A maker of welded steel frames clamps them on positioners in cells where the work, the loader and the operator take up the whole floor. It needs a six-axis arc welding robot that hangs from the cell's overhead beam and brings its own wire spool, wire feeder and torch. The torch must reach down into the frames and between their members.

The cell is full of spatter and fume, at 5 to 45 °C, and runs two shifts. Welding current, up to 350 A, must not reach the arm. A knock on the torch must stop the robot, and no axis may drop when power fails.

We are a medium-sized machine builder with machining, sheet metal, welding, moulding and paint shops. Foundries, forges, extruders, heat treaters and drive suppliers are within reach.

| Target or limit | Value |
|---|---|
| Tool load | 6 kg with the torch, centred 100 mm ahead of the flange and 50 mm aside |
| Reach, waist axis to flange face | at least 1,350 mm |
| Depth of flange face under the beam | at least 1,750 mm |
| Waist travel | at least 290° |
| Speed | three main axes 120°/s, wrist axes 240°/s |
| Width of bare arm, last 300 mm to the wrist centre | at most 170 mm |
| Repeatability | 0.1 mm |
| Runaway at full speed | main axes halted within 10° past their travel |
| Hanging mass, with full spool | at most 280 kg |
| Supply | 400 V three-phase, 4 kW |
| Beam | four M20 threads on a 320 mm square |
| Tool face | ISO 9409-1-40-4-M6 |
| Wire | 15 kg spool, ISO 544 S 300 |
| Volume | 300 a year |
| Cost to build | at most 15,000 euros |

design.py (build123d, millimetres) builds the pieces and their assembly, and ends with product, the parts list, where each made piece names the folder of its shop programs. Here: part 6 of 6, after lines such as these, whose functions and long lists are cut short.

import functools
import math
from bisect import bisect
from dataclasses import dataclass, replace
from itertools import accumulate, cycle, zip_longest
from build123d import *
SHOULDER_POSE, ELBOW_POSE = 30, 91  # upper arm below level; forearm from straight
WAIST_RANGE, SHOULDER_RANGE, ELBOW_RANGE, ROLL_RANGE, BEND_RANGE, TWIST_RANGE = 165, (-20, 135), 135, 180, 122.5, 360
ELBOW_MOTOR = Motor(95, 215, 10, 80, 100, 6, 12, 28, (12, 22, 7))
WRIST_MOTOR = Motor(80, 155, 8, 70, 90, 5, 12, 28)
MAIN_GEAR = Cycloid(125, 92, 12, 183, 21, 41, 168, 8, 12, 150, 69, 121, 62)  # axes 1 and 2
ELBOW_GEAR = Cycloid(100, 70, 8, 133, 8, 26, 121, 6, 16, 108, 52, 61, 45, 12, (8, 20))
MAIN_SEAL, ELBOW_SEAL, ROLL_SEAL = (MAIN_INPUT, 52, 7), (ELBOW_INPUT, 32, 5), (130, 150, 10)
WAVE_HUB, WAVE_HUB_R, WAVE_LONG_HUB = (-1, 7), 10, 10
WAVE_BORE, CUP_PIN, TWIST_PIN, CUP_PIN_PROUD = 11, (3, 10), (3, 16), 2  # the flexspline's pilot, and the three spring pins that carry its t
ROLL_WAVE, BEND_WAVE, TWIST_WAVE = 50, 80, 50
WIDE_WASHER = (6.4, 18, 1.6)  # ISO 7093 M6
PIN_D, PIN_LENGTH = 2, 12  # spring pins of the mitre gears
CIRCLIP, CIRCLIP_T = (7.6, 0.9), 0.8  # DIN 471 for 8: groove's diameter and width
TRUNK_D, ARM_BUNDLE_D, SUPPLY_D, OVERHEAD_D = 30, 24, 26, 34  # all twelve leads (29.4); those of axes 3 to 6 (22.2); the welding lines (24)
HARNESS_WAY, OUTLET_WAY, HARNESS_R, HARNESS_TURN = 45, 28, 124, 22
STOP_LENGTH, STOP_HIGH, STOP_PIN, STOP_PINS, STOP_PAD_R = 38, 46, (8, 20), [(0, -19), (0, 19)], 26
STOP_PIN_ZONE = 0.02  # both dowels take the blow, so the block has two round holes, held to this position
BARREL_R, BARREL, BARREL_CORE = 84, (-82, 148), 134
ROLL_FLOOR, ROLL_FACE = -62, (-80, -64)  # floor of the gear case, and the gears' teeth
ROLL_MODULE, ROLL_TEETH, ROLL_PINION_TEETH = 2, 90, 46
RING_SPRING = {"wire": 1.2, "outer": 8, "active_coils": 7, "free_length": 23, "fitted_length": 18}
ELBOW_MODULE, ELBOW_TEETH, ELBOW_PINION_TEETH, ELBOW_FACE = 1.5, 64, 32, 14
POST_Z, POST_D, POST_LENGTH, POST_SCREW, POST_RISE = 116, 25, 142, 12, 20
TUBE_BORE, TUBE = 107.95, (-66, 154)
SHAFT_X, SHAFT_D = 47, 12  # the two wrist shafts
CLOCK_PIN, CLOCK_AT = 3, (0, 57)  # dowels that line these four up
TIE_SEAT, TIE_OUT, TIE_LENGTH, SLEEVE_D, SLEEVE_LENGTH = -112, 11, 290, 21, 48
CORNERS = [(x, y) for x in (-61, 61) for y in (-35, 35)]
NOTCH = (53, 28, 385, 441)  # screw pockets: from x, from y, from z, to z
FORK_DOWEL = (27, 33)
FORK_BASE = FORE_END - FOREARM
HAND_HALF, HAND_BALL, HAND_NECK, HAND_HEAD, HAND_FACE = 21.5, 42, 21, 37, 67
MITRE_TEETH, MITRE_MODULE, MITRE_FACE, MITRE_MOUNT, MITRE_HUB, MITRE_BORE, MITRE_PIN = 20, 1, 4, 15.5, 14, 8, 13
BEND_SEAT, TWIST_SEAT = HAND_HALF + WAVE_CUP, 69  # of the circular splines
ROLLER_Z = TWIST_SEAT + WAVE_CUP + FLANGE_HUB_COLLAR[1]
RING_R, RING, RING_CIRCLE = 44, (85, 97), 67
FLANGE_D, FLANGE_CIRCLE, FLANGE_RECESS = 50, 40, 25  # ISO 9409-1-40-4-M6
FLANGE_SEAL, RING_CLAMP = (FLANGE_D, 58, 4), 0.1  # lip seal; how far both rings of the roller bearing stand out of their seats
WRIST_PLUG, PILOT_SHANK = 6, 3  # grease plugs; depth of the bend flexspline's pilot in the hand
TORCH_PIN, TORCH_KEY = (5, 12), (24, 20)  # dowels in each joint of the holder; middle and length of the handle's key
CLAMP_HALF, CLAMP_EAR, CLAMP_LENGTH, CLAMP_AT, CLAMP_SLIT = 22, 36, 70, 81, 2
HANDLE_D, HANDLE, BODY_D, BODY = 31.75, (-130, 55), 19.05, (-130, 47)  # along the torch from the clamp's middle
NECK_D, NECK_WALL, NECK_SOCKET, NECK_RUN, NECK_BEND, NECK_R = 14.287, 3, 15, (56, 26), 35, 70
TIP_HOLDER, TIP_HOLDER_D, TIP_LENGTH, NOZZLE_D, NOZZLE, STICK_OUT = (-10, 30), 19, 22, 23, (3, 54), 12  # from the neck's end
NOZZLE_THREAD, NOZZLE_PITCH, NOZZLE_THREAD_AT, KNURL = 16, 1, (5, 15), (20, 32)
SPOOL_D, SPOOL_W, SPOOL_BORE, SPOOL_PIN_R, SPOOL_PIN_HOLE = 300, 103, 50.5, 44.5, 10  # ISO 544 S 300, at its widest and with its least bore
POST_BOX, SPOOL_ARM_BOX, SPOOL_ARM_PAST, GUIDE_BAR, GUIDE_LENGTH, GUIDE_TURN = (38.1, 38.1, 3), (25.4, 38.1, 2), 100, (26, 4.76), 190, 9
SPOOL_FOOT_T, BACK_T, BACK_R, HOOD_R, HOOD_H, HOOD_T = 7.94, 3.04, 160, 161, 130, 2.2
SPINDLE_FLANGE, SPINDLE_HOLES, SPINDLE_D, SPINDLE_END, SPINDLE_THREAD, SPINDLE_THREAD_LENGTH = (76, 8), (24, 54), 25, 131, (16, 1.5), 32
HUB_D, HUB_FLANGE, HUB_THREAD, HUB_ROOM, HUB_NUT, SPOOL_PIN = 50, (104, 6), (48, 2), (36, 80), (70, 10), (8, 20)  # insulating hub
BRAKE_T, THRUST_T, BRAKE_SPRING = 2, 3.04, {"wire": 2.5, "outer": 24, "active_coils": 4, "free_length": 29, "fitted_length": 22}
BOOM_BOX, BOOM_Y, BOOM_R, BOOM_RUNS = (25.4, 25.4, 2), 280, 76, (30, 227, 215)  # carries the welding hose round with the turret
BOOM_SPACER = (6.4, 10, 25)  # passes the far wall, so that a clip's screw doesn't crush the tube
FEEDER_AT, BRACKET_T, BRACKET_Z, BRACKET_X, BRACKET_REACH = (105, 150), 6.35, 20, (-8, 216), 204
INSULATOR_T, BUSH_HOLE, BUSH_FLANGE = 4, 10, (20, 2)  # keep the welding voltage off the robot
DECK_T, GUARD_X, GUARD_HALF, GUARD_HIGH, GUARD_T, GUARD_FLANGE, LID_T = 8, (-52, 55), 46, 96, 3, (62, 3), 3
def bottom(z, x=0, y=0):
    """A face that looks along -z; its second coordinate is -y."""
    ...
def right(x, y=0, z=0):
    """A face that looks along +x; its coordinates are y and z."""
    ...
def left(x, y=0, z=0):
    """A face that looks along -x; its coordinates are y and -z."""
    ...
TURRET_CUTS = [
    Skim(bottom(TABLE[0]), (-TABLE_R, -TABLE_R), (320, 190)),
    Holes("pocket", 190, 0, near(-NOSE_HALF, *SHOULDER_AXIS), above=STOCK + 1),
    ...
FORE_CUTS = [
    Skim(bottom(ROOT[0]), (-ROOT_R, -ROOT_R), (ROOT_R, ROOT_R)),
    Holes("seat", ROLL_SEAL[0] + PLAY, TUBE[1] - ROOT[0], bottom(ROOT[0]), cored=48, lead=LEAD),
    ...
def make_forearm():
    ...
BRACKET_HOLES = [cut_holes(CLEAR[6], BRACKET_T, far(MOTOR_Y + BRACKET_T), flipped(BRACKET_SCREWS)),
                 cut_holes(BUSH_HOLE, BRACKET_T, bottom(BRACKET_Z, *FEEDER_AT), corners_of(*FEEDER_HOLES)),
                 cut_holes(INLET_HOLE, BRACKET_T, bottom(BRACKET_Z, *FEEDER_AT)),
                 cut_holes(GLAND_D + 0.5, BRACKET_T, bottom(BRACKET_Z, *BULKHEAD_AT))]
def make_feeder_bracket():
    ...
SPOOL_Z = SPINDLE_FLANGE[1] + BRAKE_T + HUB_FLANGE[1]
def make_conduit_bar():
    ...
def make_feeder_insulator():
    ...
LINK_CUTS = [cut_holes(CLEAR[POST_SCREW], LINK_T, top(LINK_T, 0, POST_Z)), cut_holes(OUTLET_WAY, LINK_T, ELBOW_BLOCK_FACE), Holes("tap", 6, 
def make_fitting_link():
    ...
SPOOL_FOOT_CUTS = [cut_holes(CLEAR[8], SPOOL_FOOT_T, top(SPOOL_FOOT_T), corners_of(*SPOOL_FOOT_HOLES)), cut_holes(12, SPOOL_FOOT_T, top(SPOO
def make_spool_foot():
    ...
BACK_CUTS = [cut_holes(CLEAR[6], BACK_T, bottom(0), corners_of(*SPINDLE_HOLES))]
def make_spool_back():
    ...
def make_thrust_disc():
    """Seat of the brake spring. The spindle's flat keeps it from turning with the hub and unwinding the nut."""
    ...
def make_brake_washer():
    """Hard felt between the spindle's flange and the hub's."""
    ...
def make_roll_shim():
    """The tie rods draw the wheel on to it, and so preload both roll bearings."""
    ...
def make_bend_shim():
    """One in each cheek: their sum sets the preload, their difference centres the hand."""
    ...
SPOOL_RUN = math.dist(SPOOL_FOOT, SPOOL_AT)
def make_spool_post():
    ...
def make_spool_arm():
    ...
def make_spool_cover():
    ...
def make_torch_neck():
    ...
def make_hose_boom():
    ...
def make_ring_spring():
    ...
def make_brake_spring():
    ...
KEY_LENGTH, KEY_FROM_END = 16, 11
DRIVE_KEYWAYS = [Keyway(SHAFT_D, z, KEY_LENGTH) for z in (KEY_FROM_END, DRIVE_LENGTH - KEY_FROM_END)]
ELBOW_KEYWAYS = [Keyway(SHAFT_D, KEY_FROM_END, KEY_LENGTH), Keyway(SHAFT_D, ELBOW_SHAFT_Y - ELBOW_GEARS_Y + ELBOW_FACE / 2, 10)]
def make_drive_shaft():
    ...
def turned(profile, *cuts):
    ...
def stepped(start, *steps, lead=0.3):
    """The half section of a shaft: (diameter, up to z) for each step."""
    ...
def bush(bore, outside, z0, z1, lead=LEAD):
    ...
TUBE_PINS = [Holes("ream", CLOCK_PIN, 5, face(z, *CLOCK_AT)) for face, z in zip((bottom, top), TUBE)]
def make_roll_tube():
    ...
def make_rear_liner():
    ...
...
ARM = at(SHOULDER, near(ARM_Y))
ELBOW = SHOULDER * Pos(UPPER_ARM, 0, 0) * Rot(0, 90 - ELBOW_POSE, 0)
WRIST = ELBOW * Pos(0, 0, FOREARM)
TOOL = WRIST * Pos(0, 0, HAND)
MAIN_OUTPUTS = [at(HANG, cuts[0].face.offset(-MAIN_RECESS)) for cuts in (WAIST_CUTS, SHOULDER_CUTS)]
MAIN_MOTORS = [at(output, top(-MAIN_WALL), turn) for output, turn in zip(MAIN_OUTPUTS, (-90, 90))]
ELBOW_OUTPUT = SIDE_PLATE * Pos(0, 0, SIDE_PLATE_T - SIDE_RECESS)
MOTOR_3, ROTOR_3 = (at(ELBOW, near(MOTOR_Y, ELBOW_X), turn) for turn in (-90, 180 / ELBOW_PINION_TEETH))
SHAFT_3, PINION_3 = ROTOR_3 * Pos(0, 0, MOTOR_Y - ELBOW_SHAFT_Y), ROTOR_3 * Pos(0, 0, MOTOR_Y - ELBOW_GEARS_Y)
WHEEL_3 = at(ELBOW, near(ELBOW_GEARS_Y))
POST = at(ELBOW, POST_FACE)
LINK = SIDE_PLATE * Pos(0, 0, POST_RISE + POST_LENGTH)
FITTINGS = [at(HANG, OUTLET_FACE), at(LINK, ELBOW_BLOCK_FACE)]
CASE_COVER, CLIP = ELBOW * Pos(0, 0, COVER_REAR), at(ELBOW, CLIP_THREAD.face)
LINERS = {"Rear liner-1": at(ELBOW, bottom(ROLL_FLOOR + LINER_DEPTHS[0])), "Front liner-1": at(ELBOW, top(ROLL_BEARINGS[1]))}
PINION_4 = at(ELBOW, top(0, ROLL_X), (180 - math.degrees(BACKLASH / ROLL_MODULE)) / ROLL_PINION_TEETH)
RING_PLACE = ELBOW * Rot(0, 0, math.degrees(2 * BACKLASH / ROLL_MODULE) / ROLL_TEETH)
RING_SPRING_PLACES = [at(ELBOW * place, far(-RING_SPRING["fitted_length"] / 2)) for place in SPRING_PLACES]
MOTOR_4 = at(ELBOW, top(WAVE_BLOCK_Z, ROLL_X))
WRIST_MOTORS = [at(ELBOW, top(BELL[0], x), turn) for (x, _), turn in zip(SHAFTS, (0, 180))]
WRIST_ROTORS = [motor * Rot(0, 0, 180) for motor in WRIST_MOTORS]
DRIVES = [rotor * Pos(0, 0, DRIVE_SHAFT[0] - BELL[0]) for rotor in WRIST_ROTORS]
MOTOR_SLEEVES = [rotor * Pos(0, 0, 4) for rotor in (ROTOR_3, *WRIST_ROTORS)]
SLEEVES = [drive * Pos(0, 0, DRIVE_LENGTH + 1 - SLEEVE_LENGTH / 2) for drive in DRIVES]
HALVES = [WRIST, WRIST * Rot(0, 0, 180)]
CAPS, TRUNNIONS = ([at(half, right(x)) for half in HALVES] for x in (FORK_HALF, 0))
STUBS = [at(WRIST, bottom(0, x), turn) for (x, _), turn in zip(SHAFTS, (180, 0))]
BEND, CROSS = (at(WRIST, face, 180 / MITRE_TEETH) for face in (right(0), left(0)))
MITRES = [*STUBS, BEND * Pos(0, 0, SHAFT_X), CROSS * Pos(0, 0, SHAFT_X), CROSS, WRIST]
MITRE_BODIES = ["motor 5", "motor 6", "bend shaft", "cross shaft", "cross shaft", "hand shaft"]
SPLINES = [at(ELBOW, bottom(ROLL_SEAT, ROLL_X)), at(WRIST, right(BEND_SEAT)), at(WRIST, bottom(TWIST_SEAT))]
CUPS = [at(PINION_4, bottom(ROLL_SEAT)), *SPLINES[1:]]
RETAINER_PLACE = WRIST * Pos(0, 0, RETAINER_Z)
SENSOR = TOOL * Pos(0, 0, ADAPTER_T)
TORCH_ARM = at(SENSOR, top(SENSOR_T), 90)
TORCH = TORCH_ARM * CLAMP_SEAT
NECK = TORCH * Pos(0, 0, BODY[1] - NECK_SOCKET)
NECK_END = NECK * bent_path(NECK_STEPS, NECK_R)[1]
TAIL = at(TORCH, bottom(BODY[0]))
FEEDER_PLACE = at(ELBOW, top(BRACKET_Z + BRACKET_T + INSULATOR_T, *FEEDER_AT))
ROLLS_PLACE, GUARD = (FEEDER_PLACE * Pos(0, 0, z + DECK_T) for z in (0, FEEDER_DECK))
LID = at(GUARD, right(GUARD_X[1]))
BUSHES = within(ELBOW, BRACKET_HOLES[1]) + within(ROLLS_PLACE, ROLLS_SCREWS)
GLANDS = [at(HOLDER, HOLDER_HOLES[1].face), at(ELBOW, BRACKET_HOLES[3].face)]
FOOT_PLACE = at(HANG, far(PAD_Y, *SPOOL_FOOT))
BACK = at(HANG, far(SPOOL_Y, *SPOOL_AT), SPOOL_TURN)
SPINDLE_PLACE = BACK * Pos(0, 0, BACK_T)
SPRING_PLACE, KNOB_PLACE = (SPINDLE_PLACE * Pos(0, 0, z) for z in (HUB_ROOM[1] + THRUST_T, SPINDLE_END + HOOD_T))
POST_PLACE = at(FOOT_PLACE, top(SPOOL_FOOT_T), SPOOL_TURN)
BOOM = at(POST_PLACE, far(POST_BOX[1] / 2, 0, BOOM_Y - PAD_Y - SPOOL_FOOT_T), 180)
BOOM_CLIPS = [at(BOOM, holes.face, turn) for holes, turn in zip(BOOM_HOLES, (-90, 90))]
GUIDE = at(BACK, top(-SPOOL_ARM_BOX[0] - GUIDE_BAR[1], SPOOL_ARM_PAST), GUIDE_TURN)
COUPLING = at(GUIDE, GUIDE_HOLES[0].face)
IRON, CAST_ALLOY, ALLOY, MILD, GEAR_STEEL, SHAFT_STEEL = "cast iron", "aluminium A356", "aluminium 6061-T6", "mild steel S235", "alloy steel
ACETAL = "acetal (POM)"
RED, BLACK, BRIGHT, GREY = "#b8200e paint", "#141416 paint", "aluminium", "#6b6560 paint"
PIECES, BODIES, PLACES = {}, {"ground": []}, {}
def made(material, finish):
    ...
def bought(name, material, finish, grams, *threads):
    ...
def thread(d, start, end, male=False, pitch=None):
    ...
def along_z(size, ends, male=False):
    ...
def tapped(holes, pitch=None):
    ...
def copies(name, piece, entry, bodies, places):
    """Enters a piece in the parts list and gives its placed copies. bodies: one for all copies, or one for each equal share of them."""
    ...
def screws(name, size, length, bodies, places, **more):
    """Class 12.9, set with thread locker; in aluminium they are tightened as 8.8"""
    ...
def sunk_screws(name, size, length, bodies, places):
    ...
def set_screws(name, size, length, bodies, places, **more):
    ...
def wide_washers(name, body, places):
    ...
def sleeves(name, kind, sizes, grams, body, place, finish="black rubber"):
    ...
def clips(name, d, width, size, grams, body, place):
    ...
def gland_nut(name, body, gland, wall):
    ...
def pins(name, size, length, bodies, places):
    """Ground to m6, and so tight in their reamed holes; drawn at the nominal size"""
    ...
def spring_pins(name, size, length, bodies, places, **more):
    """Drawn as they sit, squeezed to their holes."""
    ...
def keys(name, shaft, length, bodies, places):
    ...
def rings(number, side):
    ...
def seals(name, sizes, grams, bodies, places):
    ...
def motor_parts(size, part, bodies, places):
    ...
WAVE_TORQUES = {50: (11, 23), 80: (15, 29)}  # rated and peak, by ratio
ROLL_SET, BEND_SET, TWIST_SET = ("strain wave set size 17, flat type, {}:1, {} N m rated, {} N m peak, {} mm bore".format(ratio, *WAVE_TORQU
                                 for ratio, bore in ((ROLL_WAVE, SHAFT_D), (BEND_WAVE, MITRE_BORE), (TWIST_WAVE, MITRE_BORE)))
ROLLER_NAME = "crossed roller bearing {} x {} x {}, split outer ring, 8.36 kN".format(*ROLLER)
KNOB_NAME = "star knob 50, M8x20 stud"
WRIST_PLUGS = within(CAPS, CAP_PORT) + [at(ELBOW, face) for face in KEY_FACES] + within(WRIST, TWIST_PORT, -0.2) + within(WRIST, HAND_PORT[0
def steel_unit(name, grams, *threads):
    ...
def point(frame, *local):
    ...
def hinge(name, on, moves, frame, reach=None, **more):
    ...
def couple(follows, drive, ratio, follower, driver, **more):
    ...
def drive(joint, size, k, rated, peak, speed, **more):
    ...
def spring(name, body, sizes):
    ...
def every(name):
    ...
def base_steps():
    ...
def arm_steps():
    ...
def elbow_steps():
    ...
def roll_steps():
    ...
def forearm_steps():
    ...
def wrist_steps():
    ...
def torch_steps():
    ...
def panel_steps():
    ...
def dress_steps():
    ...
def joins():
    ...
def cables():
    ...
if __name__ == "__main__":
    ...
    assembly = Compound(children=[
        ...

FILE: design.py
        *motor_parts("Elbow", "seal", "elbow", MOTOR_3),  # Elbow motor seal
        *screws("Elbow motor screw", ELBOW_MOTOR.screw, 20, "elbow", within(MOTOR_3, motor_screws(ELBOW_MOTOR))),  # Elbow motor screw
        *rings(6001, "inner"),  # Bearing 6001 inner
        *rings(6001, "outer"),  # Bearing 6001 outer
        *rings(6804, "inner"),  # Bearing 6804 inner
        *rings(6804, "outer"),  # Bearing 6804 outer
        *copies("Hose post", make_hose_post(), made(SHAFT_STEEL, "zinc steel"), "elbow", POST),  # Hose post
        *copies("Fitting link", make_fitting_link(), made(MILD, RED), "elbow", LINK),  # Fitting link
        *screws("Post screw", POST_SCREW, 180, "elbow", within(LINK, LINK_CUTS[0])),  # Post screw
        *copies("Hose fitting", make_hose_fitting(), made(ALLOY, BRIGHT), ["turret", "elbow"], FITTINGS),  # Hose fitting
        *copies("Fitting cap", make_fitting_cap(), made(ALLOY, BRIGHT), ["turret", "elbow"], FITTINGS),  # Fitting cap

        *screws("Fitting tie", 5, 35, ["turret", "elbow"], within(FITTINGS, FITTING_TIES)),  # Fitting tie
        *screws("Fitting screw", 6, 50, ["turret", "elbow"], within(FITTINGS, FITTING_SCREWS)),  # Fitting screw
        *sleeves("Link bush", "split rubber cable bush", (ARM_BUNDLE_D, OUTLET_WAY + 0.5, 8), 2, "elbow", FITTINGS[1] * Pos(0, 0, -8)),  # Link bush
        *clips("Harness clip", ARM_BUNDLE_D, 12, 5, 11, "elbow", CLIP),  # Harness clip
        *screws("Clip screw", 5, 10, "elbow", CLIP * Pos(0, 0, CLIP_T)),  # Clip screw

        # ---- Axis 4
        *copies("Roll tube", make_roll_tube(), made(SHAFT_STEEL, "steel"), "forearm", ELBOW),  # Roll tube
        *rings(71824, "inner"),  # Bearing 71824 inner
        *rings(71824, "outer"),  # Bearing 71824 outer
        *copies("Rear liner", make_rear_liner(), made(SHAFT_STEEL, "steel"), "elbow", LINERS["Rear liner-1"]),  # Rear liner
        *copies("Front liner", make_front_liner(), made(SHAFT_STEEL, "steel"), "elbow", LINERS["Front liner-1"]),  # Front liner
        *copies("Roll shim", make_roll_shim(), made("spring steel", "steel"), "forearm", ELBOW * Pos(0, 0, ROLL_FLOOR)),  # Roll shim
        *seals("Roll seal", ROLL_SEAL, 48, "elbow", [at(ELBOW, bottom(BARREL[1])), CASE_COVER]),  # Roll seal
        *copies("Roll wheel", make_roll_wheel(), made(GEAR_STEEL, "steel"), "forearm", ELBOW),  # Roll wheel
        *copies("Roll ring", make_roll_ring(), made(GEAR_STEEL, "steel"), "forearm", RING_PLACE),  # Roll ring
        *copies("Ring spring", make_ring_spring(), made("spring steel", "steel"), "forearm", RING_SPRING_PLACES),  # Ring spring
        *pins("Bell dowel", CLOCK_PIN, 24, "forearm", ELBOW * Pos(*CLOCK_AT, TUBE[0] + TUBE_PINS[0].depth - 24)),  # Bell dowel
        *pins("Tube dowel", CLOCK_PIN, 10, "forearm", within(ELBOW, TUBE_PINS[1], -TUBE_PINS[1].depth)),  # Tube dowel
        *copies("Roll pinion", make_roll_pinion(), made(GEAR_STEEL, "steel"), "roll pinion", PINION_4),  # Roll pinion
        *rings(6002, "inner"),  # Bearing 6002 inner
        *rings(6002, "outer"),  # Bearing 6002 outer
        *rings(6806, "inner"),  # Bearing 6806 inner
        *rings(6806, "outer"),  # Bearing 6806 outer
        *copies("Gear cover", make_gear_cover(), made(ALLOY, RED), "elbow", CASE_COVER),  # Gear cover
        *screws("Gear cover screw", 4, 20, "elbow", within(CASE_COVER, CASE_COVER_SCREWS)),  # Gear cover screw
        *copies("Roll reducer housing", make_roll_reducer_housing(), made(ALLOY, BRIGHT), "elbow", MOTOR_4),  # Roll reducer housing
        *copies("Roll circular spline", make_circular_spline(), steel_unit(ROLL_SET, 52), "elbow", SPLINES[0]),  # Roll circular spline
        *copies("Roll flexspline", make_flexspline(), steel_unit(ROLL_SET, 18), "roll pinion", CUPS[0]),  # Roll flexspline
        *copies("Roll wave generator", wave_generator(SHAFT_D, WAVE_LONG_HUB, *HUB_SCREWS), steel_unit(ROLL_SET, 50, *map(tapped, HUB_SCREWS)), "motor 4", SPLINES[0]),  # Roll wave generator
        *set_screws("Hub screw", 3, 4, "motor 4", [at(SPLINES[0], holes.face) for holes in HUB_SCREWS]),  # Hub screw
        *screws("Roll spline screw", 3, 25, "elbow", within(SPLINES[0], SPLINE_SCREWS)),  # Roll spline screw
        *screws("Spline screw", 3, 10, ["forearm", "hand"], within(SPLINES[1:], SPLINE_SCREWS)),  # Spline screw
        *screws("Cup screw", 3, 8, ["roll pinion", "hand"], within(CUPS[:2], CUP_SCREWS)),  # Cup screw
        *spring_pins("Cup dowel", *CUP_PIN, ["roll pinion", "hand"], slots_in_line(CUPS[:2], CUP_DOWELS, CUP_PIN_PROUD)),  # Cup dowel
        *motor_parts("Roll", "stator", "elbow", MOTOR_4),  # Roll motor stator
        *motor_parts("Roll", "brake", "elbow", MOTOR_4),  # Roll motor brake
        *motor_parts("Roll", "resolver", "elbow", MOTOR_4),  # Roll motor resolver
        *motor_parts("Roll", "rotor", "motor 4", MOTOR_4),  # Roll motor rotor
        *motor_parts("Roll", "seal", "elbow", MOTOR_4),  # Roll motor seal
        *screws("Roll motor screw", WRIST_MOTOR.screw, 50, "elbow", within(MOTOR_4, motor_screws(WRIST_MOTOR))),  # Roll motor screw

        # ---- Forearm, with the shafts of axes 5 and 6
        *copies("Forearm", make_forearm(), made(CAST_ALLOY, RED), "forearm", ELBOW),  # Forearm
        *copies("Motor bell", make_motor_bell(), made(ALLOY, BRIGHT), "forearm", ELBOW),  # Motor bell
        *copies("Tie rod", turned(stepped(-TIE_LENGTH, (8, 0), lead=0.6)), {"bought": f"ROD M8x{TIE_LENGTH}"}, "forearm", within(ELBOW, BELL_TIES, TIE_OUT)),  # Tie rod
        *copies("Tie nut", lock_nut(8, 13, 6.8), {"bought": "ISO7040 M8"}, "forearm", within(ELBOW, BELL_TIES)),  # Tie nut
        *motor_parts("Wrist", "stator", "forearm", WRIST_MOTORS),  # Wrist motor stator
        *motor_parts("Wrist", "brake", "forearm", WRIST_MOTORS),  # Wrist motor brake
        *motor_parts("Wrist", "resolver", "forearm", WRIST_MOTORS),  # Wrist motor resolver
        *motor_parts("Wrist", "rotor", ["motor 5", "motor 6"], WRIST_ROTORS),  # Wrist motor rotor
        *screws("Wrist motor screw", WRIST_MOTOR.screw, 20, "forearm", within(WRIST_MOTORS, motor_screws(WRIST_MOTOR))),  # Wrist motor screw
        *copies("Drive shaft", make_drive_shaft(), made(SHAFT_STEEL, "steel"), ["motor 5", "motor 6"], DRIVES),  # Drive shaft
        *copies("Motor sleeve", make_motor_sleeve(), made(SHAFT_STEEL, "steel"), ["motor 3", "motor 5", "motor 6"], MOTOR_SLEEVES),  # Motor sleeve
        *copies("Shaft sleeve", make_shaft_sleeve(), made(SHAFT_STEEL, "steel"), ["motor 5", "motor 6"], SLEEVES),  # Shaft sleeve
        *set_screws("Set screw", 4, 4, [f"motor {n}" for n in (3, 5, 6, 3, 5, 6, 5, 6)], [place for frames, holes in ((MOTOR_SLEEVES, SLEEVE_SCREWS[0]), (PINION_3, PINION_SCREW), (SLEEVES, SLEEVE_SCREWS[0]), (SLEEVES, SLEEVE_SCREWS[1])) for place in within(frames, holes, -0.5)]),  # Set screw
        *keys("Shaft key", SHAFT_D, KEY_LENGTH, [f"motor {n}" for n in (3, 5, 5, 6, 6, 5, 6)], [SHAFT_3 * ELBOW_KEYWAYS[0].place(), *(shaft * way.place() for shaft in DRIVES for way in DRIVE_KEYWAYS), *(stub * STUB_KEYWAY.place() for stub in STUBS)]),  # Shaft key
        *rings(6901, "inner"),  # Bearing 6901 inner
        *rings(6901, "outer"),  # Bearing 6901 outer

        # ---- Wrist
        *copies("Fork half", make_fork_half(), made(ALLOY, BRIGHT), "forearm", HALVES),  # Fork half
        *screws("Fork screw", 5, 40, "forearm", within(HALVES, FORK_JOIN)),  # Fork screw
        *pins("Fork dowel", 5, 16, "forearm", [at(WRIST, left(8.5, y, FORK_JOIN_Z)) for y in (-10, 10)]),  # Fork dowel
        *copies("Trunnion", make_trunnion(), made(SHAFT_STEEL, "steel"), "forearm", TRUNNIONS),  # Trunnion
        *sunk_screws("Trunnion screw", 3, 10, "forearm", within(TRUNNIONS, TRUNNION_SCREWS)),  # Trunnion screw
        *copies("Bend shim", make_bend_shim(), made("spring steel", "steel"), "forearm", [place * Pos(0, 0, HAND_HALF) for place in TRUNNIONS]),  # Bend shim
        *pins("Wrist dowel", 5, 16, "forearm", [half * Pos(*FORK_DOWEL, FORK_BASE - 8) for half in HALVES]),  # Wrist dowel
        *screws("Wrist screw", 6, 25, "forearm", [at(ELBOW, bottom(NOTCH[3], *p)) for p in CORNERS]),  # Wrist screw
        *copies("Cheek cap", make_cheek_cap(), made(ALLOY, BRIGHT), "forearm", CAPS),  # Cheek cap
        *sunk_screws("Cap screw", 3, 10, "forearm", within(CAPS, CAP_SCREWS)),  # Cap screw
        *set_screws("Wrist plug", WRIST_PLUG, 6, ["forearm", "forearm", "hand"], WRIST_PLUGS),  # Wrist plug
        *set_screws("Blanking screw", 3, 4, "forearm", [at(HALVES[1], right(BEND_SEAT)) * Pos(*p) for p in SPLINE_SCREWS.at]),  # Blanking screw
        *copies("Mitre stub", make_mitre_stub(), made(SHAFT_STEEL, "steel"), ["motor 5", "motor 6"], STUBS),  # Mitre stub
        *copies("Bend shaft", make_bend_shaft(), made(SHAFT_STEEL, "steel"), "bend shaft", BEND),  # Bend shaft
        *copies("Cross shaft", make_cross_shaft(), made(SHAFT_STEEL, "steel"), "cross shaft", CROSS),  # Cross shaft
        *copies("Hand shaft", make_hand_shaft(), made(SHAFT_STEEL, "steel"), "hand shaft", WRIST),  # Hand shaft
        *copies("Mitre gear", make_mitre_gear(), bought("mitre gear module 1, 20 teeth, bore 8, cross-drilled hub, hardened teeth", SHAFT_STEEL, "blackened steel", 9), MITRE_BODIES, MITRES),  # Mitre gear
        *spring_pins("Gear pin", PIN_D, PIN_LENGTH, MITRE_BODIES, [at(gear, right(PIN_LENGTH / 2, 0, MITRE_PIN), 90) for gear in MITRES], flexible=True),  # Gear pin
        *keys("Wave key", MITRE_BORE, BEND_KEYWAY.length, ["bend shaft", "hand shaft"], [BEND * BEND_KEYWAY.place(), WRIST * HAND_KEYWAY.place()]),  # Wave key
        *copies("Circlip", make_circlip(), {**bought("shaft circlip DIN 471 8 x 0.8, groove 7.6 x 0.9", "spring steel", "blackened steel", 0.24), "flexible": True}, ["bend shaft", "hand shaft"], within(BEND, BEND_GROOVE, -CIRCLIP_T) + within(WRIST, HAND_GROOVE, -CIRCLIP_T)),  # Circlip
        *copies("Bend circular spline", make_circular_spline(), steel_unit(BEND_SET, 52), "forearm", SPLINES[1]),  # Bend circular spline
        *copies("Bend flexspline", make_flexspline(), steel_unit(BEND_SET, 18), "hand", CUPS[1]),  # Bend flexspline
        *copies("Bend pilot", make_bend_pilot(), made(SHAFT_STEEL, "steel"), "hand", at(WRIST, right(0))),  # Bend pilot
        *copies("Bend wave generator", wave_generator(MITRE_BORE), steel_unit(BEND_SET, 49), "bend shaft", BEND * Pos(0, 0, BEND_SEAT)),  # Bend wave generator
        *copies("Hand", make_hand(), made(ALLOY, BRIGHT), "hand", WRIST),  # Hand
        *rings(71810, "inner"),  # Bearing 71810 inner
        *rings(71810, "outer"),  # Bearing 71810 outer
        *rings(6900, "inner"),  # Bearing 6900 inner
        *rings(6900, "outer"),  # Bearing 6900 outer
        *rings(686, "inner"),  # Bearing 686 inner
        *rings(686, "outer"),  # Bearing 686 outer
        *rings(688, "inner"),  # Bearing 688 inner
        *rings(688, "outer"),  # Bearing 688 outer
        *copies("Bearing retainer", make_bearing_retainer(), made(ALLOY, BRIGHT), "hand", RETAINER_PLACE),  # Bearing retainer
        *sunk_screws("Retainer screw", 3, 8, "hand", within(RETAINER_PLACE, RETAINER_SCREWS)),  # Retainer screw
        *copies("Twist circular spline", make_circular_spline(), steel_unit(TWIST_SET, 52), "hand", SPLINES[2]),  # Twist circular spline
        *copies("Twist flexspline", make_flexspline(), steel_unit(TWIST_SET, 18), "flange", CUPS[2]),  # Twist flexspline
        *copies("Twist wave generator", wave_generator(MITRE_BORE), steel_unit(TWIST_SET, 49), "hand shaft", SPLINES[2]),  # Twist wave generator
        *copies("Flange housing", make_flange_housing(), made(ALLOY, BRIGHT), "hand", WRIST),  # Flange housing
        *copies("Flange bearing inner", roller_ring(False), steel_unit(ROLLER_NAME, 55), "flange", WRIST * Pos(0, 0, ROLLER_Z)),  # Flange bearing inner
        *copies("Flange bearing outer", roller_ring(True), steel_unit(ROLLER_NAME, 65), "hand", WRIST * Pos(0, 0, ROLLER_Z)),  # Flange bearing outer
        *copies("Flange ring", make_flange_ring(), made(ALLOY, BRIGHT), "hand", WRIST),  # Flange ring
        *seals("Flange seal", FLANGE_SEAL, 3, "hand", at(WRIST, bottom(RING[1]))),  # Flange seal
        *screws("Ring screw", 3, 30, "hand", within(WRIST, RING_SCREWS)),  # Ring screw
        *copies("Flange hub", make_flange_hub(), made(SHAFT_STEEL, "steel"), "flange", WRIST),  # Flange hub
        *copies("Tool flange", make_tool_flange(), made(SHAFT_STEEL, "blackened steel"), "flange", WRIST),  # Tool flange
        *screws("Flange screw", 3, 16, "flange", within(CUPS[2], CUP_SCREWS)),  # Flange screw
        *spring_pins("Twist dowel", *TWIST_PIN, "flange", slots_in_line(CUPS[2], CUP_DOWELS, CUP_PIN_PROUD)),  # Twist dowel

        # ---- Torch
        *pins("Flange dowel", 6, 12, "flange", TOOL * Pos(FLANGE_CIRCLE / 2, 0, -5)),  # Flange dowel
        *copies("Torch adapter", make_torch_adapter(), made(ALLOY, BRIGHT), "flange", TOOL),  # Torch adapter
        *screws("Adapter screw", 6, 12, "flange", within(TOOL, ADAPTER_SCREWS)),  # Adapter screw
        *copies("Crash sensor", make_crash_sensor(), bought("torch crash sensor, spring-loaded, 24 V break contact", ALLOY, BLACK, 620, tapped(SENSOR_THREADS)), "flange", SENSOR),  # Crash sensor
        *screws("Sensor screw", 5, 30, "flange", within(SENSOR, SENSOR_SCREWS)),  # Sensor screw
        *copies("Torch arm", make_torch_arm(), made(ALLOY, BRIGHT), "flange", TORCH_ARM),  # Torch arm
        *pins("Torch dowel", *TORCH_PIN, "flange", [place for frame, holes in ((TOOL, ADAPTER_PINS), (SENSOR, SENSOR_DOWELS), (TORCH, torch_pins(right(CLAMP_HALF), CLAMP_PINS))) for place in within(frame, holes, -holes.depth)]),  # Torch dowel
        *screws("Torch arm screw", 6, 25, "flange", within(TORCH_ARM, TORCH_ARM_HOLES[0])),  # Torch arm screw
        *copies("Torch clamp", make_torch_clamp(), made(ALLOY, BLACK), "flange", TORCH),  # Torch clamp
        *screws("Clamp fixing screw", 5, 25, "flange", within(TORCH_ARM, TORCH_ARM_HOLES[1])),  # Clamp fixing screw
        *screws("Clamp screw", 5, 30, "flange", within(TORCH, CLAMP_SCREWS)),  # Clamp screw
        *copies("Torch handle", make_torch_handle(), made("phenolic laminate", "#3a2a22 plastic"), "flange", TORCH),  # Torch handle
        *keys("Handle key", HANDLE_D, HANDLE_KEYWAY.length, "flange", TORCH * HANDLE_KEYWAY.place()),  # Handle key
        *copies("Torch body", make_torch_body(), made("brass C360", "brass"), "flange", TORCH),  # Torch body
        *copies("Torch tail", make_torch_tail(), bought("torch cable end, 350 A, M12, in an insulating kink guard", "brass C360", "nickel", 210, thread(12, (0, 0, 0), (0, 0, -12), True)), "flange", TAIL),  # Torch tail
        *copies("Torch neck", make_torch_neck(), made("copper", "nickel"), "flange", NECK),  # Torch neck
        *copies("Neck sleeve", make_neck_sleeve(), bought("silicone-glass insulating sleeve 14 x 1.5, 250 C, 4 kV", "silicone", "#9a9a98 rubber", 10), "flange", NECK * Pos(0, 0, NECK_SOCKET)),  # Neck sleeve
        *copies("Nozzle insulator", make_nozzle_insulator(), made("PTFE", "white plastic"), "flange", NECK_END),  # Nozzle insulator
        *copies("Tip holder", make_tip_holder(), {**made("brass C360", "brass"), "threads": thread(NOZZLE_THREAD, *((0, 0, z) for z in NOZZLE_THREAD_AT[::-1]), True, NOZZLE_PITCH)}, "flange", NECK_END),  # Tip holder
        *copies("Contact tip", make_contact_tip(), bought("contact tip M6 x 28 for 1.0 mm wire", "copper", "copper", 8, thread(6, (0, 0, 0), (0, 0, -6), True)), "flange", NECK_END * Pos(0, 0, TIP_HOLDER[1])),  # Contact tip
        *copies("Gas nozzle", make_gas_nozzle(), bought("screw-on gas nozzle M16 x 1, 15 mm mouth, with its insulator", "copper", "nickel", 62, thread(NOZZLE_THREAD, *((0, 0, z) for z in NOZZLE_THREAD_AT), pitch=NOZZLE_PITCH)), "flange", NECK_END),  # Gas nozzle

        # ---- Wire supply
        *copies("Feeder bracket", make_feeder_bracket(), made(MILD, BLACK), "elbow", ELBOW),  # Feeder bracket
        *screws("Bracket screw", 6, 16, "elbow", within(ELBOW, BRACKET_HOLES[0])),  # Bracket screw
        *gland_nut("Bracket nut", "elbow", GLANDS[1], BRACKET_T),  # Bracket nut
        *copies("Feeder insulator", make_feeder_insulator(), made(ACETAL, "black plastic"), "elbow", FEEDER_PLACE * Pos(0, 0, -INSULATOR_T)),  # Feeder insulator
        *copies("Insulating bush", make_insulating_bush(), made("phenolic laminate", "#3a2a22 plastic"), "elbow", BUSHES),  # Insulating bush
        *copies("Inlet bush", make_inlet_bush(), made("phenolic laminate", "#3a2a22 plastic"), "elbow", FEEDER_PLACE),  # Inlet bush
        *copies("Feeder gearmotor", make_feeder_gearmotor(), bought("wire feed gear motor 42 V 100 W, with tacho and insulating coupling", "aluminium A380", BLACK, 2900, tapped(FEEDER_THREADS), tapped(ROLLS_THREADS)), "elbow", FEEDER_PLACE),  # Feeder gearmotor
        *copies("Feeder rolls", make_feeder_rolls(), bought("four-roll wire drive plate with torch socket, 350 A", "aluminium A380", BRIGHT, 900), "elbow", ROLLS_PLACE),  # Feeder rolls
        *copies("Plate insulator", make_plate_insulator(), made("phenolic laminate", "#3a2a22 plastic"), "elbow", GUARD * Pos(0, 0, -DECK_T)),  # Plate insulator
        *screws("Rolls screw", 6, 30, "elbow", within(ROLLS_PLACE, ROLLS_SCREWS, BUSH_FLANGE[1] + WIDE_WASHER[2])),  # Rolls screw
        *copies("Feeder hood", make_feeder_hood(), made("PC V0", "clear"), "elbow", GUARD),  # Feeder hood
        *screws("Hood screw", 4, 10, "elbow", within(GUARD, GUARD_CUTS[0])),  # Hood screw
        *copies("Hood insert", turned(bush(*INSERT[:2], -INSERT[2], 0, 0.1)), {"bought": f"INSERT M{INSERT[0]}x{INSERT[2]}"}, "elbow", within(GUARD, GUARD_CUTS[1])),  # Hood insert
        *copies("Feeder lid", make_feeder_lid(), made("PC", "clear"), "elbow", LID),  # Feeder lid
        *copies("Lid screw", make_thumb_screw(), bought("knurled thumb screw DIN 653 M4 x 10", MILD, "zinc steel", 6, thread(4, (0, 0, 0), (0, 0, -10), True)), "elbow", within(LID, LID_HOLES)),  # Lid screw
        *wide_washers("Feeder washer", "elbow", [place * Pos(0, 0, BUSH_FLANGE[1]) for place in BUSHES]),  # Feeder washer
        *screws("Feeder screw", 6, 25, "elbow", within(ELBOW, BRACKET_HOLES[1], BUSH_FLANGE[1] + WIDE_WASHER[2])),  # Feeder screw
        *copies("Spool foot", make_spool_foot(), made(MILD, GREY), "turret", FOOT_PLACE),  # Spool foot
        *screws("Spool foot screw", 8, 20, "turret", within(FOOT_PLACE, SPOOL_FOOT_CUTS[0])),  # Spool foot screw
        *copies("Spool post", make_spool_post(), made(MILD, GREY), "turret", POST_PLACE),  # Spool post
        *copies("Hose boom", make_hose_boom(), made(MILD, GREY), "turret", BOOM),  # Hose boom
        *clips("Overhead clip", OVERHEAD_D, 20, 6, 28, "turret", BOOM_CLIPS[0]),  # Overhead clip
        *clips("Supply clip", SUPPLY_D, 20, 6, 22, "turret", BOOM_CLIPS[1]),  # Supply clip
        *screws("Boom screw", 6, 40, "turret", [clip * Pos(0, 0, CLIP_T) for clip in BOOM_CLIPS]),  # Boom screw
        *copies("Boom spacer", ring(*BOOM_SPACER), bought("round spacer 10 x 6.4 x 25, zinc steel", MILD, "zinc steel", 9), "turret", [at(clip, bottom(-BOOM_BOX[2])) for clip in BOOM_CLIPS]),  # Boom spacer
        *copies("Boom nut", lock_nut(6, 10, 5.2), {"bought": "ISO7040 M6"}, "turret", [at(clip, bottom(-BOOM_BOX[2] - BOOM_SPACER[2])) for clip in BOOM_CLIPS]),  # Boom nut
        *copies("Spool arm", make_spool_arm(), made(MILD, GREY), "turret", BACK * Pos(-SPOOL_RUN, 0, -SPOOL_ARM_BOX[0] / 2)),  # Spool arm
        *copies("Spool back", make_spool_back(), made(MILD, GREY), "turret", BACK),  # Spool back
        *copies("Conduit bar", make_conduit_bar(), made(MILD, GREY), "turret", GUIDE),  # Conduit bar
        *copies("Conduit coupling", make_conduit_coupling(), bought("wire conduit quick coupling M12, with insulating liner", "brass C360", "nickel", 70, thread(12, (0, 0, 0), (0, 0, -16), True)), "turret", COUPLING),  # Conduit coupling
        *copies("Coupling nut", nut(12, 18, 6), {"bought": "ISO4035 M12"}, "turret", at(COUPLING, bottom(-GUIDE_BAR[1]))),  # Coupling nut
        *copies("Spool spindle", make_spool_spindle(), {**made(ALLOY, BRIGHT), "threads": along_z(SPINDLE_THREAD, SPINDLE_THREAD_AT, True)}, "turret", SPINDLE_PLACE),  # Spool spindle
        *screws("Spindle screw", 6, 10, "turret", within(BACK, BACK_CUTS[0])),  # Spindle screw
        *copies("Brake washer", make_brake_washer(), made("felt", "grey felt"), "turret", SPINDLE_PLACE * Pos(0, 0, SPINDLE_FLANGE[1])),  # Brake washer
        *copies("Spool hub", make_spool_hub(), {**made(ACETAL, "black plastic"), "threads": along_z(HUB_THREAD, HUB_THREAD_AT, True)}, "spool", SPINDLE_PLACE),  # Spool hub
        *pins("Spool pin", *SPOOL_PIN, "spool", within(SPINDLE_PLACE, HUB_PIN, -HUB_PIN.depth)),  # Spool pin
        *copies("Thrust disc", make_thrust_disc(), made(MILD, "zinc steel"), "turret", SPINDLE_PLACE * Pos(0, 0, HUB_ROOM[1])),  # Thrust disc
        *copies("Brake spring", make_brake_spring(), made("spring steel", "steel"), "turret", SPRING_PLACE),  # Brake spring

        *copies("Brake nut", lock_nut(SPINDLE_THREAD[0], 24, 8), bought("thin lock nut DIN985 M16 x 1.5, zinc steel", MILD, "zinc steel", 24, along_z(SPINDLE_THREAD, (0, 10.8))), "turret", SPRING_PLACE * Pos(0, 0, BRAKE_SPRING["fitted_length"])),  # Brake nut
        *copies("Wire spool", make_spool(), bought("welding wire 1.0 mm, 15 kg on a D300 spool", MILD, "copper", 15700), "spool", SPINDLE_PLACE * Pos(0, 0, SPOOL_Z)),  # Wire spool
        *copies("Hub nut", make_hub_nut(), {**made(ACETAL, "black plastic"), "threads": along_z(HUB_THREAD, (0, HUB_NUT[1]))}, "spool", SPINDLE_PLACE * Pos(0, 0, SPOOL_Z + SPOOL_W)),  # Hub nut
        *copies("Spool cover", make_spool_cover(), made("ABS", "black plastic"), "turret", KNOB_PLACE * Pos(0, 0, -HOOD_H)),  # Spool cover
        *copies("Star knob", make_star_knob(), bought(KNOB_NAME, "PA6-GF30", "black plastic", 34), "turret", KNOB_PLACE),  # Star knob
        *copies("Knob stud", make_knob_stud(), bought(KNOB_NAME, MILD, "zinc steel", 22, thread(8, (0, 0, 0), (0, 0, -20), True)), "turret", KNOB_PLACE),  # Knob stud
    ])
    PIECES["Turret"]["threads"], PIECES["Forearm"]["threads"] = tapped(TURRET_CUTS[-1]), tapped(FORE_CUTS[4])

    product = {
        "name": "Ceiling-hung six-axis arc welding robot",
        "yearly": 300,
        "pieces": PIECES,
        "bodies": BODIES,
        "joins": joins(),
        "joints": [
            hinge("waist", "ground", "turret", MAIN_OUTPUTS[0], WAIST_RANGE),
            hinge("shoulder", "turret", "upper arm", ARM, [end - SHOULDER_POSE for end in SHOULDER_RANGE]),
            hinge("elbow", "upper arm", "elbow", ELBOW_OUTPUT, [end - ELBOW_POSE for end in (-ELBOW_RANGE, ELBOW_RANGE)]),
            hinge("roll", "elbow", "forearm", ELBOW, ROLL_RANGE),
            hinge("bend", "forearm", "hand", BEND, BEND_RANGE),
            hinge("twist", "hand", "flange", TOOL, TWIST_RANGE),
            hinge("motor 1", "turret", "motor 1", MAIN_MOTORS[0]),
            hinge("motor 2", "turret", "motor 2", MAIN_MOTORS[1]),
            hinge("elbow wheel", "elbow", "elbow wheel", WHEEL_3),
            hinge("motor 3", "elbow", "motor 3", MOTOR_3),
            hinge("roll pinion", "elbow", "roll pinion", PINION_4),
            hinge("motor 4", "elbow", "motor 4", MOTOR_4),
            hinge("bend shaft", "forearm", "bend shaft", BEND),
            hinge("motor 5", "forearm", "motor 5", STUBS[0]),
            hinge("hand shaft", "hand", "hand shaft", WRIST),
            hinge("cross shaft", "hand", "cross shaft", CROSS),
            hinge("motor 6", "forearm", "motor 6", STUBS[1]),
            hinge("spool", "turret", "spool", SPINDLE_PLACE, holds_by=["Brake washer-1", "Spool hub-1"]),
        ],
        "springs": [spring(name, body, sizes) for names, body, sizes in (("Ring spring", "forearm", RING_SPRING), ("Brake spring", "turret", BRAKE_SPRING)) for name in every(names)],
        "couples": [
            couple("motor 1", "waist", MAIN_GEAR.ratio - 1, "Main reducer input-1", "Main reducer output-1", unit=True),
            couple("motor 2", "shoulder", 1 - MAIN_GEAR.ratio, "Main reducer input-2", "Main reducer case-2", unit=True),
            couple("elbow wheel", "elbow", ELBOW_GEAR.ratio - 1, "Elbow reducer input-1", "Elbow reducer output-1", unit=True),
            couple("motor 3", "elbow wheel", -ELBOW_TEETH / ELBOW_PINION_TEETH, "Elbow pinion-1", "Elbow wheel-1"),
            couple("roll pinion", "roll", -ROLL_TEETH / ROLL_PINION_TEETH, "Roll pinion-1", "Roll wheel-1"),
            couple("motor 4", "roll pinion", -ROLL_WAVE, "Roll wave generator-1", "Roll flexspline-1", unit=True),
            couple("bend shaft", "bend", -BEND_WAVE, "Bend wave generator-1", "Bend flexspline-1", unit=True),
            couple("motor 5", "bend shaft", -1, "Mitre gear-1", "Mitre gear-3"),
            couple("hand shaft", "twist", -TWIST_WAVE, "Twist wave generator-1", "Twist flexspline-1", unit=True),
            couple("cross shaft", "hand shaft", -1, "Mitre gear-5", "Mitre gear-6"),
            couple("motor 6", "cross shaft", -1, "Mitre gear-2", "Mitre gear-4"),
        ],
        "drives": [  # rated and peak are the reducers', to which the amplifiers limit the motors
            drive("waist", "Main", 1, 600, 1500, 140),
            drive("shoulder", "Main", 2, 600, 1500, 140),
            drive("elbow", "Elbow", 1, 245, 600, 140),
            drive("roll", "Roll", 1, 20, 41, 270),
            drive("bend", "Wrist", 1, *WAVE_TORQUES[BEND_WAVE], 330),
            drive("twist", "Wrist", 2, *WAVE_TORQUES[TWIST_WAVE], 500, **{"with": "bend"}),
        ],
        "tools": [{"on": "Tool flange-1", "at": point(TOOL), "payload_kg": 6}],
        "tolerances": {"Stop block": {"features": [{"at": point(place), "size": "H7", "position": STOP_PIN_ZONE} for place in STOP_BLOCK_CUTS[1].places(-STOP_PIN[1] / 4)]}},
        "cables": cables(),
        # The faces of gear cases get liquid gasket. The robot is built standing on its foot, its harness is drawn in before the panel, and it is hung last; here all is in the hanging pose
        "order": [*base_steps(), *arm_steps(), *elbow_steps(), *roll_steps(), *forearm_steps(), *wrist_steps(), *torch_steps(), *panel_steps(), *dress_steps()],
        "show": [
            {"move": {"waist": -85, "shoulder": -15, "elbow": -20, "roll": -45, "bend": -40, "twist": -90}, "seconds": 1.3},
            {"move": {"waist": -25, "shoulder": 5, "elbow": -10, "roll": -30, "bend": 20, "twist": -180}, "seconds": 1},
            {"move": {"waist": 25, "shoulder": 5, "elbow": -10, "roll": 30, "bend": 20, "twist": 180}, "seconds": 2.2, "steady": True},
            {"move": {"waist": 0, "shoulder": 0, "elbow": 0, "roll": 0, "bend": 0, "twist": 0}, "seconds": 1.5},
        ],
        "stands": False,
        "mounted": ["Base-1", *every("Foot bolt")],
        "part_of": "overhead beam of a welding cell",
        "spec": {
            "grams": 228000,  # an estimate: about 200 kg of robot, and 28 kg of spool, feeder and torch
            "volts": 400, "watts": 4000,
            "loads": [{"on": "Feeder bracket-1", "newtons": 100}],  # feeder and hoses
            "mates": [["Tool flange-1", f"PCD {FLANGE_CIRCLE}"]],
            "flows": [{"of": "argon", "bar": 0.5, "in": point(TAIL, 0, 0, 10), "out": point(NECK_END, 5.5, 0, NOZZLE[1] - 2), "bore": 1.5}],
        },
    }
